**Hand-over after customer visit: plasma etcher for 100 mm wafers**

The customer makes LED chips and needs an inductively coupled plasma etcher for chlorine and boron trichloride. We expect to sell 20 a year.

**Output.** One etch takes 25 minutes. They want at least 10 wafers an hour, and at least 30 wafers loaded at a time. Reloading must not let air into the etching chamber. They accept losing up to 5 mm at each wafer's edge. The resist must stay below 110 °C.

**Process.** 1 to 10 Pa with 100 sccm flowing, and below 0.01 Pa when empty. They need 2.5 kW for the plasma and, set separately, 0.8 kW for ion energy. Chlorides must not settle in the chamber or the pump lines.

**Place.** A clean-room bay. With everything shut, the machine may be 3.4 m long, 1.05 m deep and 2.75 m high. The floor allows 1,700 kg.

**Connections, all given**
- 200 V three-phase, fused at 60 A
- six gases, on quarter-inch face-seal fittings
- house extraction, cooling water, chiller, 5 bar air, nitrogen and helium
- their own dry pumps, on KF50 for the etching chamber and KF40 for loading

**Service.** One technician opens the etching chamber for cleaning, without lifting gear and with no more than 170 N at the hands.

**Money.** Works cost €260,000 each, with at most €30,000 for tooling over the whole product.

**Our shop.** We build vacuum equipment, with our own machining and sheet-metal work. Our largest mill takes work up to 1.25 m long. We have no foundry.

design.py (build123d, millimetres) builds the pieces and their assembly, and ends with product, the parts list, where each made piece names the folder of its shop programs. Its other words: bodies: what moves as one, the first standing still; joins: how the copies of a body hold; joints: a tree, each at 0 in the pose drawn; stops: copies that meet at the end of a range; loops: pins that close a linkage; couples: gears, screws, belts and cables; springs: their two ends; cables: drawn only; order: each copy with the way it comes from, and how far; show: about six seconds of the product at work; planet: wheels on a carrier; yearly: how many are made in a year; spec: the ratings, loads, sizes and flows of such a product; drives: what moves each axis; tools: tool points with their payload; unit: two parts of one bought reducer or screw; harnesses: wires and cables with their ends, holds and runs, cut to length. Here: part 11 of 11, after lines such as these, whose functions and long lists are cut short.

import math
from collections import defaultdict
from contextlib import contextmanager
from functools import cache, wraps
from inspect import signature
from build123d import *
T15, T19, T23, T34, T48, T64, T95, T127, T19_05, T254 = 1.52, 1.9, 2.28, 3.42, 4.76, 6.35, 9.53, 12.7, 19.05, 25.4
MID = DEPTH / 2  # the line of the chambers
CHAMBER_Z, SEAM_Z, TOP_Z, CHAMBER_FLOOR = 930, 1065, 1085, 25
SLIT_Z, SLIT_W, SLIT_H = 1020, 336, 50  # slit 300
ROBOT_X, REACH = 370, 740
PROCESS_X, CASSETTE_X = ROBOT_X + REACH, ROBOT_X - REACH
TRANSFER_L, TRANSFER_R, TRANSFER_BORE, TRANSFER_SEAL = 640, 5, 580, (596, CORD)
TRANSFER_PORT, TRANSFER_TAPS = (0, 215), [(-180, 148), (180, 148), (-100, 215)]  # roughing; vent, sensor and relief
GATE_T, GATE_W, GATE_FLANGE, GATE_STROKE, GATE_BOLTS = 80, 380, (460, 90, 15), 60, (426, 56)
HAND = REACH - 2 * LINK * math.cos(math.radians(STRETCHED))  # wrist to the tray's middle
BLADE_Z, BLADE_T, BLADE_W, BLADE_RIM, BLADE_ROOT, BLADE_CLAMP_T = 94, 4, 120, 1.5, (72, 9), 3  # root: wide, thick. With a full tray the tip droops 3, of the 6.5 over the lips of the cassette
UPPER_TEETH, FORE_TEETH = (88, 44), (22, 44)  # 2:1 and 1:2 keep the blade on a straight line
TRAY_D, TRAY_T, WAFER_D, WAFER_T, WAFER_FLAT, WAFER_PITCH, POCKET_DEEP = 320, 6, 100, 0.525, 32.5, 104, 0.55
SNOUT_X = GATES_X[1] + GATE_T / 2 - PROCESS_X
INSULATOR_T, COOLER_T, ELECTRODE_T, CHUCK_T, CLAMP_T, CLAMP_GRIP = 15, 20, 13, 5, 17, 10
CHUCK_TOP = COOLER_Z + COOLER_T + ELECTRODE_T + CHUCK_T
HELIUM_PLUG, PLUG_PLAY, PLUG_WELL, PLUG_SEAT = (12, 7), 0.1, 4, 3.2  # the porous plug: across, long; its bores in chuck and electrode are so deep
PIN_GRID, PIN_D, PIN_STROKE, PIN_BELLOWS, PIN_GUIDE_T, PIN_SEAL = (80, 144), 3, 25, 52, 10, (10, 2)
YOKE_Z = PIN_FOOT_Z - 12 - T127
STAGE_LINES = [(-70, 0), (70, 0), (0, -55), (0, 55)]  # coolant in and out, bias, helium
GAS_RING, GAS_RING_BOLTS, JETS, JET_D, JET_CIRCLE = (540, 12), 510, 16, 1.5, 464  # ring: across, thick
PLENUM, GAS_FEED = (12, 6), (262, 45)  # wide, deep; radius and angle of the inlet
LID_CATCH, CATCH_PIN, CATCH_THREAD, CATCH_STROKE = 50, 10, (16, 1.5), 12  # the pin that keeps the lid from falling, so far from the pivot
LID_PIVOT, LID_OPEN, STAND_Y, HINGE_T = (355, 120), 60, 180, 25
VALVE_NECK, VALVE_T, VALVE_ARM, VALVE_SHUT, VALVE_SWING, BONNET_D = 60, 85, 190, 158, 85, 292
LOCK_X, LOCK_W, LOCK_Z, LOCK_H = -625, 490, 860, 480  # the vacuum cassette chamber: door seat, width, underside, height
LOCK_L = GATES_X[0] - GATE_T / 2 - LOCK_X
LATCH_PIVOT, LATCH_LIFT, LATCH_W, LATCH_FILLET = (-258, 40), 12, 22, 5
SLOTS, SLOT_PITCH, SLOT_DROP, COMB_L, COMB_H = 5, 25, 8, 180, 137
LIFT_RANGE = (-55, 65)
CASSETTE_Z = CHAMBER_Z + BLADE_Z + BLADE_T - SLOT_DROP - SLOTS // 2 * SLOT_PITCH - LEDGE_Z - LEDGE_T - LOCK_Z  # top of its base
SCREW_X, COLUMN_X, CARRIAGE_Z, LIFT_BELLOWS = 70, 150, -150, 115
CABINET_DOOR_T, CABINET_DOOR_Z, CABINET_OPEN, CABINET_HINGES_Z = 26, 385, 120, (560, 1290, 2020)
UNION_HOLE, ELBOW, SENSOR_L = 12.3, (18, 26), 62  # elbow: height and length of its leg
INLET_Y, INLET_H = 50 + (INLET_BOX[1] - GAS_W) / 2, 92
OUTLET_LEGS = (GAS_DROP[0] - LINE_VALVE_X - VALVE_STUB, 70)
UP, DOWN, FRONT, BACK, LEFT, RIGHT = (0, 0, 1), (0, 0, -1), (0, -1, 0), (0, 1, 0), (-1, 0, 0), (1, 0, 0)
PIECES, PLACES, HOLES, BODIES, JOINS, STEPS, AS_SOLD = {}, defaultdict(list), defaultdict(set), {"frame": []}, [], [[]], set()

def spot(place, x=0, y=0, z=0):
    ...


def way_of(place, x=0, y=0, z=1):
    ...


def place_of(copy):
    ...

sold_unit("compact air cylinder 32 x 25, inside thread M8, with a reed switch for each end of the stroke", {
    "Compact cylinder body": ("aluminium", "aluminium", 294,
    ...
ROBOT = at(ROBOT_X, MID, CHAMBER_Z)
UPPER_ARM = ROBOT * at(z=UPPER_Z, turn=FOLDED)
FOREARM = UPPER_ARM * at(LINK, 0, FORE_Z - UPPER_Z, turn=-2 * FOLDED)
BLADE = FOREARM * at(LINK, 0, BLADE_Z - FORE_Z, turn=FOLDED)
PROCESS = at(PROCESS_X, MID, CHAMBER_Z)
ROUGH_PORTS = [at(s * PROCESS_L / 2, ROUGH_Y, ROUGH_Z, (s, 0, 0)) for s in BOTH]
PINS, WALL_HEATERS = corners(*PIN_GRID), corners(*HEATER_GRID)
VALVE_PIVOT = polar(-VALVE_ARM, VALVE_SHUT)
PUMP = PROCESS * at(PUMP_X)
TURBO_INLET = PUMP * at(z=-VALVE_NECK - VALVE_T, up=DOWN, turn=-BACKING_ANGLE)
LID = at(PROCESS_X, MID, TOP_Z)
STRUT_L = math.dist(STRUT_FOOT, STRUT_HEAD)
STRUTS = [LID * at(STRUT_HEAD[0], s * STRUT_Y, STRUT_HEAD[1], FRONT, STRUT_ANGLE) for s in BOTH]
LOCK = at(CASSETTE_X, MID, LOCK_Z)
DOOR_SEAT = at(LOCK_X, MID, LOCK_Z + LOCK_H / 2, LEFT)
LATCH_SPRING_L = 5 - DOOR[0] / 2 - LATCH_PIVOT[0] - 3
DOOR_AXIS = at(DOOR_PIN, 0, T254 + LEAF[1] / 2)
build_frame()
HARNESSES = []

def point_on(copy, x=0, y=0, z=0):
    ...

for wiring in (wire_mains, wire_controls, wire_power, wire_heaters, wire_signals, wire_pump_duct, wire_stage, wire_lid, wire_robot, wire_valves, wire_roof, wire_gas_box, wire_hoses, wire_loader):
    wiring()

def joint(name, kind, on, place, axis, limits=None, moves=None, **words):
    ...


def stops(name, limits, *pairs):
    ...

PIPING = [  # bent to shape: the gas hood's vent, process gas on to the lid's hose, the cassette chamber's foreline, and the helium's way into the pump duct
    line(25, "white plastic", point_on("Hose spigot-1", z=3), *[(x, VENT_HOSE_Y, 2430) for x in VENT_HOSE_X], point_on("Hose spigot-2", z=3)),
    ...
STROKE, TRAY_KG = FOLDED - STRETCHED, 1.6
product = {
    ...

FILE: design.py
    "pieces": PIECES,
    "bodies": BODIES,
    "joins": JOINS,
    "order": STEPS[0],
    "joints": [
        joint("door", "hinge", "frame", DOOR_SEAT * DOOR_AXIS, UP, [0, 90], after={"latch": LATCH_LIFT}, holds_by="hand"),  # it also floats on its pins
        joint("latch", "hinge", "door", place_of("Latch lever-1"), DOWN, [0, LATCH_LIFT]),
        joint("elevator", "slide", "frame", place_of("Elevator carriage-1"), UP, LIFT_RANGE),
        joint("elevator screw", "hinge", "frame", place_of("Ball screw-1"), UP),
        joint("cassette gate", "slide", "frame", place_of("Gate-2"), DOWN, [0, GATE_STROKE]),
        joint("process gate", "slide", "frame", place_of("Gate-1"), UP, [0, GATE_STROKE]),
        joint("robot turn", "hinge", "frame", ROBOT, UP, [-10, 190], "turret"),
        joint("robot reach", "hinge", "turret", UPPER_ARM, DOWN, [0, STROKE], "upper arm", after={"process gate": GATE_STROKE}),  # turned round, it waits for the cassette gate
        joint("elbow", "hinge", "upper arm", FOREARM, DOWN, [-2 * STROKE, 0], "forearm"),  # as far as the belts turn it
        joint("wrist", "hinge", "forearm", BLADE, DOWN, [0, STROKE], "hand"),
        joint("pins", "slide", "frame", place_of("Compact cylinder body-1"), UP, [0, PIN_STROKE]),
        joint("pendulum", "hinge", "frame", PUMP * Pos(*VALVE_PIVOT, -VALVE_NECK - VALVE_T), UP, [0, VALVE_SWING]),
        joint("rotor", "hinge", "frame", TURBO_INLET, UP),
        joint("lid", "hinge", "frame", LID * Pos(LID_PIVOT[0], 0, LID_PIVOT[1]), BACK, [0, LID_OPEN], holds_by=["Gas spring tube-1", "Gas spring rod-1"]),
        joint("lid catch", "slide", "lid", place_of("Lid catch-1"), BACK, [0, CATCH_STROKE], after={"lid": LID_OPEN}, holds_by=["Lid catch-1", "Lid catch pin-1"]),
        *[joint(f"strut tube {k}", "hinge", "lid", strut, BACK) for k, strut in enumerate(STRUTS, 1)],
        *[joint(f"strut rod {k}", "slide", f"strut tube {k}", strut, way_of(strut, 1, 0, 0), [304 - STRUT_L, 504 - STRUT_L]) for k, strut in enumerate(STRUTS, 1)],
        joint("cabinet door", "hinge", "frame", place_of("Cabinet hinge-2"), UP, [0, CABINET_OPEN], after={"cabinet lock": 90}, holds_by="hand"),
        joint("cabinet lock", "hinge", "cabinet door", place_of("Lock insert-1"), RIGHT, holds_by=["Lock housing-1", "Lock insert-1"]),
    ],
    "stops": [
        *stops("door", (0, 90), ["Door-1", "Lock front-1"], ["Door hinge leaf-1", "Door hinge block-1"]),
        *stops("latch", (0, LATCH_LIFT), ["Latch lever-1", "Latch base-1"]),
        *stops("elevator", LIFT_RANGE, ["Elevator arm-1", "Thrust plate-1"], ["Elevator arm-1", "Elevator head-1"]),
        *stops("process gate", (0, GATE_STROKE), ["Gate-1", "Gate body-1"]),
        *stops("cassette gate", (0, GATE_STROKE), ["Gate-2", "Gate body-2"]),
        *stops("lid", (0, LID_OPEN), ["Lid plate-1", "Top plate-1"], ["Hinge arm-1", "Lid stop-1"]),
        *stops("cabinet door", (0, CABINET_OPEN), ["Cabinet door-1", "Cabinet shell-1"], ["Cabinet hinge leaf-2", "Cabinet hinge-2"]),
    ],
    "loops": [{"between": [f"strut rod {k}", "frame"], "at": spot(strut, STRUT_L), "axis": BACK} for k, strut in enumerate(STRUTS, 1)],
    "couples": [  # each belt rides on the link that drives it, round a pulley that stands still
        {"follows": "elevator screw", "drive": "elevator", "ratio": -360 / 5, "between": ["Ball screw-1", "Ball nut-1"], "unit": True},
        {"follows": "elbow", "drive": "robot reach", "ratio": -UPPER_TEETH[0] / UPPER_TEETH[1], "between": ["Elbow pulley-1", "Shoulder pulley-1"], "belt": "Upper belt-1", "planet": True},
        {"follows": "wrist", "drive": "elbow", "ratio": -FORE_TEETH[0] / FORE_TEETH[1], "between": ["Wrist pulley-1", "Elbow post-1"], "belt": "Forearm belt-1", "planet": True},
    ],
    "springs": [
        {"copy": "Latch spring-1", "from": ["door", spot(place_of("Latch spring-1"))], "to": ["latch", spot(place_of("Latch spring-1"), z=LATCH_SPRING_L)]},
        # Each bellows is also welded to the shaft or holder that moves its foot
        {"copy": "Elevator bellows-1", "from": ["elevator", spot(place_of("Elevator bellows-1"))], "to": ["frame", spot(place_of("Elevator bellows-1"), z=LIFT_BELLOWS)]},
        *[{"copy": f"Pin bellows-{k}", "from": ["pins", spot(foot)], "to": ["frame", spot(foot, z=PIN_BELLOWS)]} for k, foot in enumerate(PLACES["Pin bellows"], 1)],
    ],
    "drives": [
        {"joint": "elevator", "by": ["Servo motor housing-1", "Servo motor shaft-1"], "rated": 1400, "peak": 4200, "speed": 50, "brake": True},
        {"joint": "cassette gate", "by": ["Gate body-2", "Gate-2"], "rated": 1400, "peak": 1500, "speed": 60, "brake": False},
        {"joint": "process gate", "by": ["Gate body-1", "Gate-1"], "rated": 1400, "peak": 1500, "speed": 60, "brake": False},
        {"joint": "robot turn", "by": ["Turn motor case-1", "Turn motor output-1"], "rated": 45, "peak": 120, "speed": 60, "brake": False},
        {"joint": "robot reach", "by": ["Reach motor case-1", "Reach motor shaft-1"], "rated": 25, "peak": 50, "speed": 60, "brake": False},
        {"joint": "pins", "by": ["Compact cylinder body-1", "Compact cylinder rod-1"], "rated": 345, "peak": 400, "speed": 25, "brake": False},
        {"joint": "pendulum", "by": ["Pendulum valve body-1", "Pendulum plate-1"], "rated": 10, "peak": 15, "speed": 60, "brake": False},
        {"joint": "rotor", "by": ["Turbo pump case-1", "Turbo pump rotor-1"], "rated": 0.22, "peak": 0.4, "speed": 31500 * 6, "brake": False},
    ],
    "tools": [
        {"on": "Blade-1", "at": spot(BLADE, HAND, 0, BLADE_T), "payload_kg": TRAY_KG},
        {"on": "Cassette base-1", "at": spot(LOCK, z=CASSETTE_Z), "payload_kg": TRAY_KG * SLOTS},
        {"on": "Pin yoke-1", "at": spot(PROCESS, z=YOKE_Z + T127), "payload_kg": TRAY_KG},
    ],
    "harnesses": [harness.entry() for harness in HARNESSES],
    "cables": PIPING,
    "show": [
        {"move": {"latch": LATCH_LIFT}, "seconds": 0.3},
        {"move": {"door": 90, "lid": LID_OPEN}, "seconds": 1.2},
        {"move": {"lid catch": CATCH_STROKE, "process gate": GATE_STROKE, "elevator": 50}, "seconds": 0.5},
        {"move": {"robot reach": STROKE}, "seconds": 1},
        {"move": {"pins": BLADE_Z + BLADE_T + 1 - CHUCK_TOP}, "seconds": 0.3},
        {"move": {"pins": 0, "elevator": 0}, "seconds": 0.3},
        {"move": {"robot reach": 0}, "seconds": 0.8},
        {"move": {"robot turn": 180, "process gate": 0, "cassette gate": GATE_STROKE}, "seconds": 0.8},
        {"move": {"robot reach": STROKE}, "seconds": 0.8},
        {"move": {"robot reach": 0, "lid catch": 0}, "seconds": 0.6},
        {"move": {"door": 0, "lid": 0, "cassette gate": 0}, "seconds": 1},
        {"move": {"latch": 0, "pendulum": VALVE_SWING, "rotor": 720}, "seconds": 0.8},
    ],
    "spec": {
        "size": [3027, 933, 2460],
        "grams": 1470000,
        "volts": 200, "watts": 11500, "wafer": WAFER_D, "mbar": 6.7e-5, "bake_c": 80, "range_c": [0, 40], "meets": ["Cl2", "BCl3", "O2 plasma"],
        "hot": {f"Wall heater-{k + 1}": 80 for k in range(len(WALL_HEATERS))},
        "flows": [{"of": "process gas", "bar": 2, "in": point_on("Gas inlet-6", z=INLET_H - 5), "out": point_on("Outlet tube-1", OUTLET_LEGS[0], 0, OUTLET_LEGS[1] - 5), "bore": 4},
                  {"of": "process gas", "bar": 0.05, "in": point_on("Tube union-4", z=10), "out": spot(LID, -JET_CIRCLE / 2, 0, GAS_RING[1] + PLENUM[1] / 2), "bore": 4},
                  {"of": "spent gas", "bar": 0.0001, "in": spot(PUMP, z=CHAMBER_FLOOR / 2), "out": spot(TURBO_INLET, z=-15), "open": {"pendulum": VALVE_SWING}, "bore": 60},
                  {"of": "coolant", "bar": 3, "in": point_on("Bulkhead fitting-1", z=10), "out": point_on("Bulkhead fitting-2", z=10), "bore": 5},
                  {"of": "helium", "bar": 0.01, "in": point_on("Tube union-2", z=10), "out": spot(PROCESS, *STAGE_LINES[3], CHUCK_TOP - CHUCK_T - PLUG_SEAT - 3), "bore": 3},  # up to the porous plug, which is drawn solid
                  {"of": "water", "bar": 3, "in": point_on("Flow sensor-3", z=SENSOR_L - 3), "out": point_on("Bulkhead fitting-5", z=21), "bore": 7}],
        "vacuum": ["Process chamber-1", "Top plate-1", "Lid plate-1", "Window-1", "Transfer chamber-1", "Transfer lid-1", "Door-1", "Lock floor-1"],
        "wetted": ["Liner-1", "Focus ring-1", "Chuck-1", "Window-1", "Lid plate-1", "Gas ring-1", "Stage insulator-1", "Tray-1", "Tray cover-1", "Process chamber-1", "Top plate-1"],
        "mates": [
            ["Process chamber-1", "slit 300", (PROCESS_X + SNOUT_X, MID, SLIT_Z), LEFT],
            ["Transfer chamber-1", "slit 300", (ROBOT_X + TRANSFER_L / 2, MID, SLIT_Z), RIGHT],
            ["Lock back-1", "slit 300", (LOCK_X + LOCK_L, MID, SLIT_Z), RIGHT],
            ["Process chamber-1", "KF40 port", spot(PROCESS * ROUGH_PORTS[1]), RIGHT],
            ["Transfer chamber-1", "KF40 port", spot(ROBOT, *TRANSFER_PORT), DOWN],
            ["Turbo pump case-1", "ISO-F250 flange", spot(TURBO_INLET), UP],
            ["Weld flange 50-1", "KF50 flange"],
            ["Weld flange 40-5", "KF40 flange"],
            ["Gas inlet-1", "face seal 1/4 male", spot(place_of("Gas inlet-1"), z=INLET_H), UP],
            ["Tray-1", "wafer pocket 100", spot(BLADE, HAND, 0, BLADE_T + TRAY_T - POCKET_DEEP), UP],
        ],
    },
}
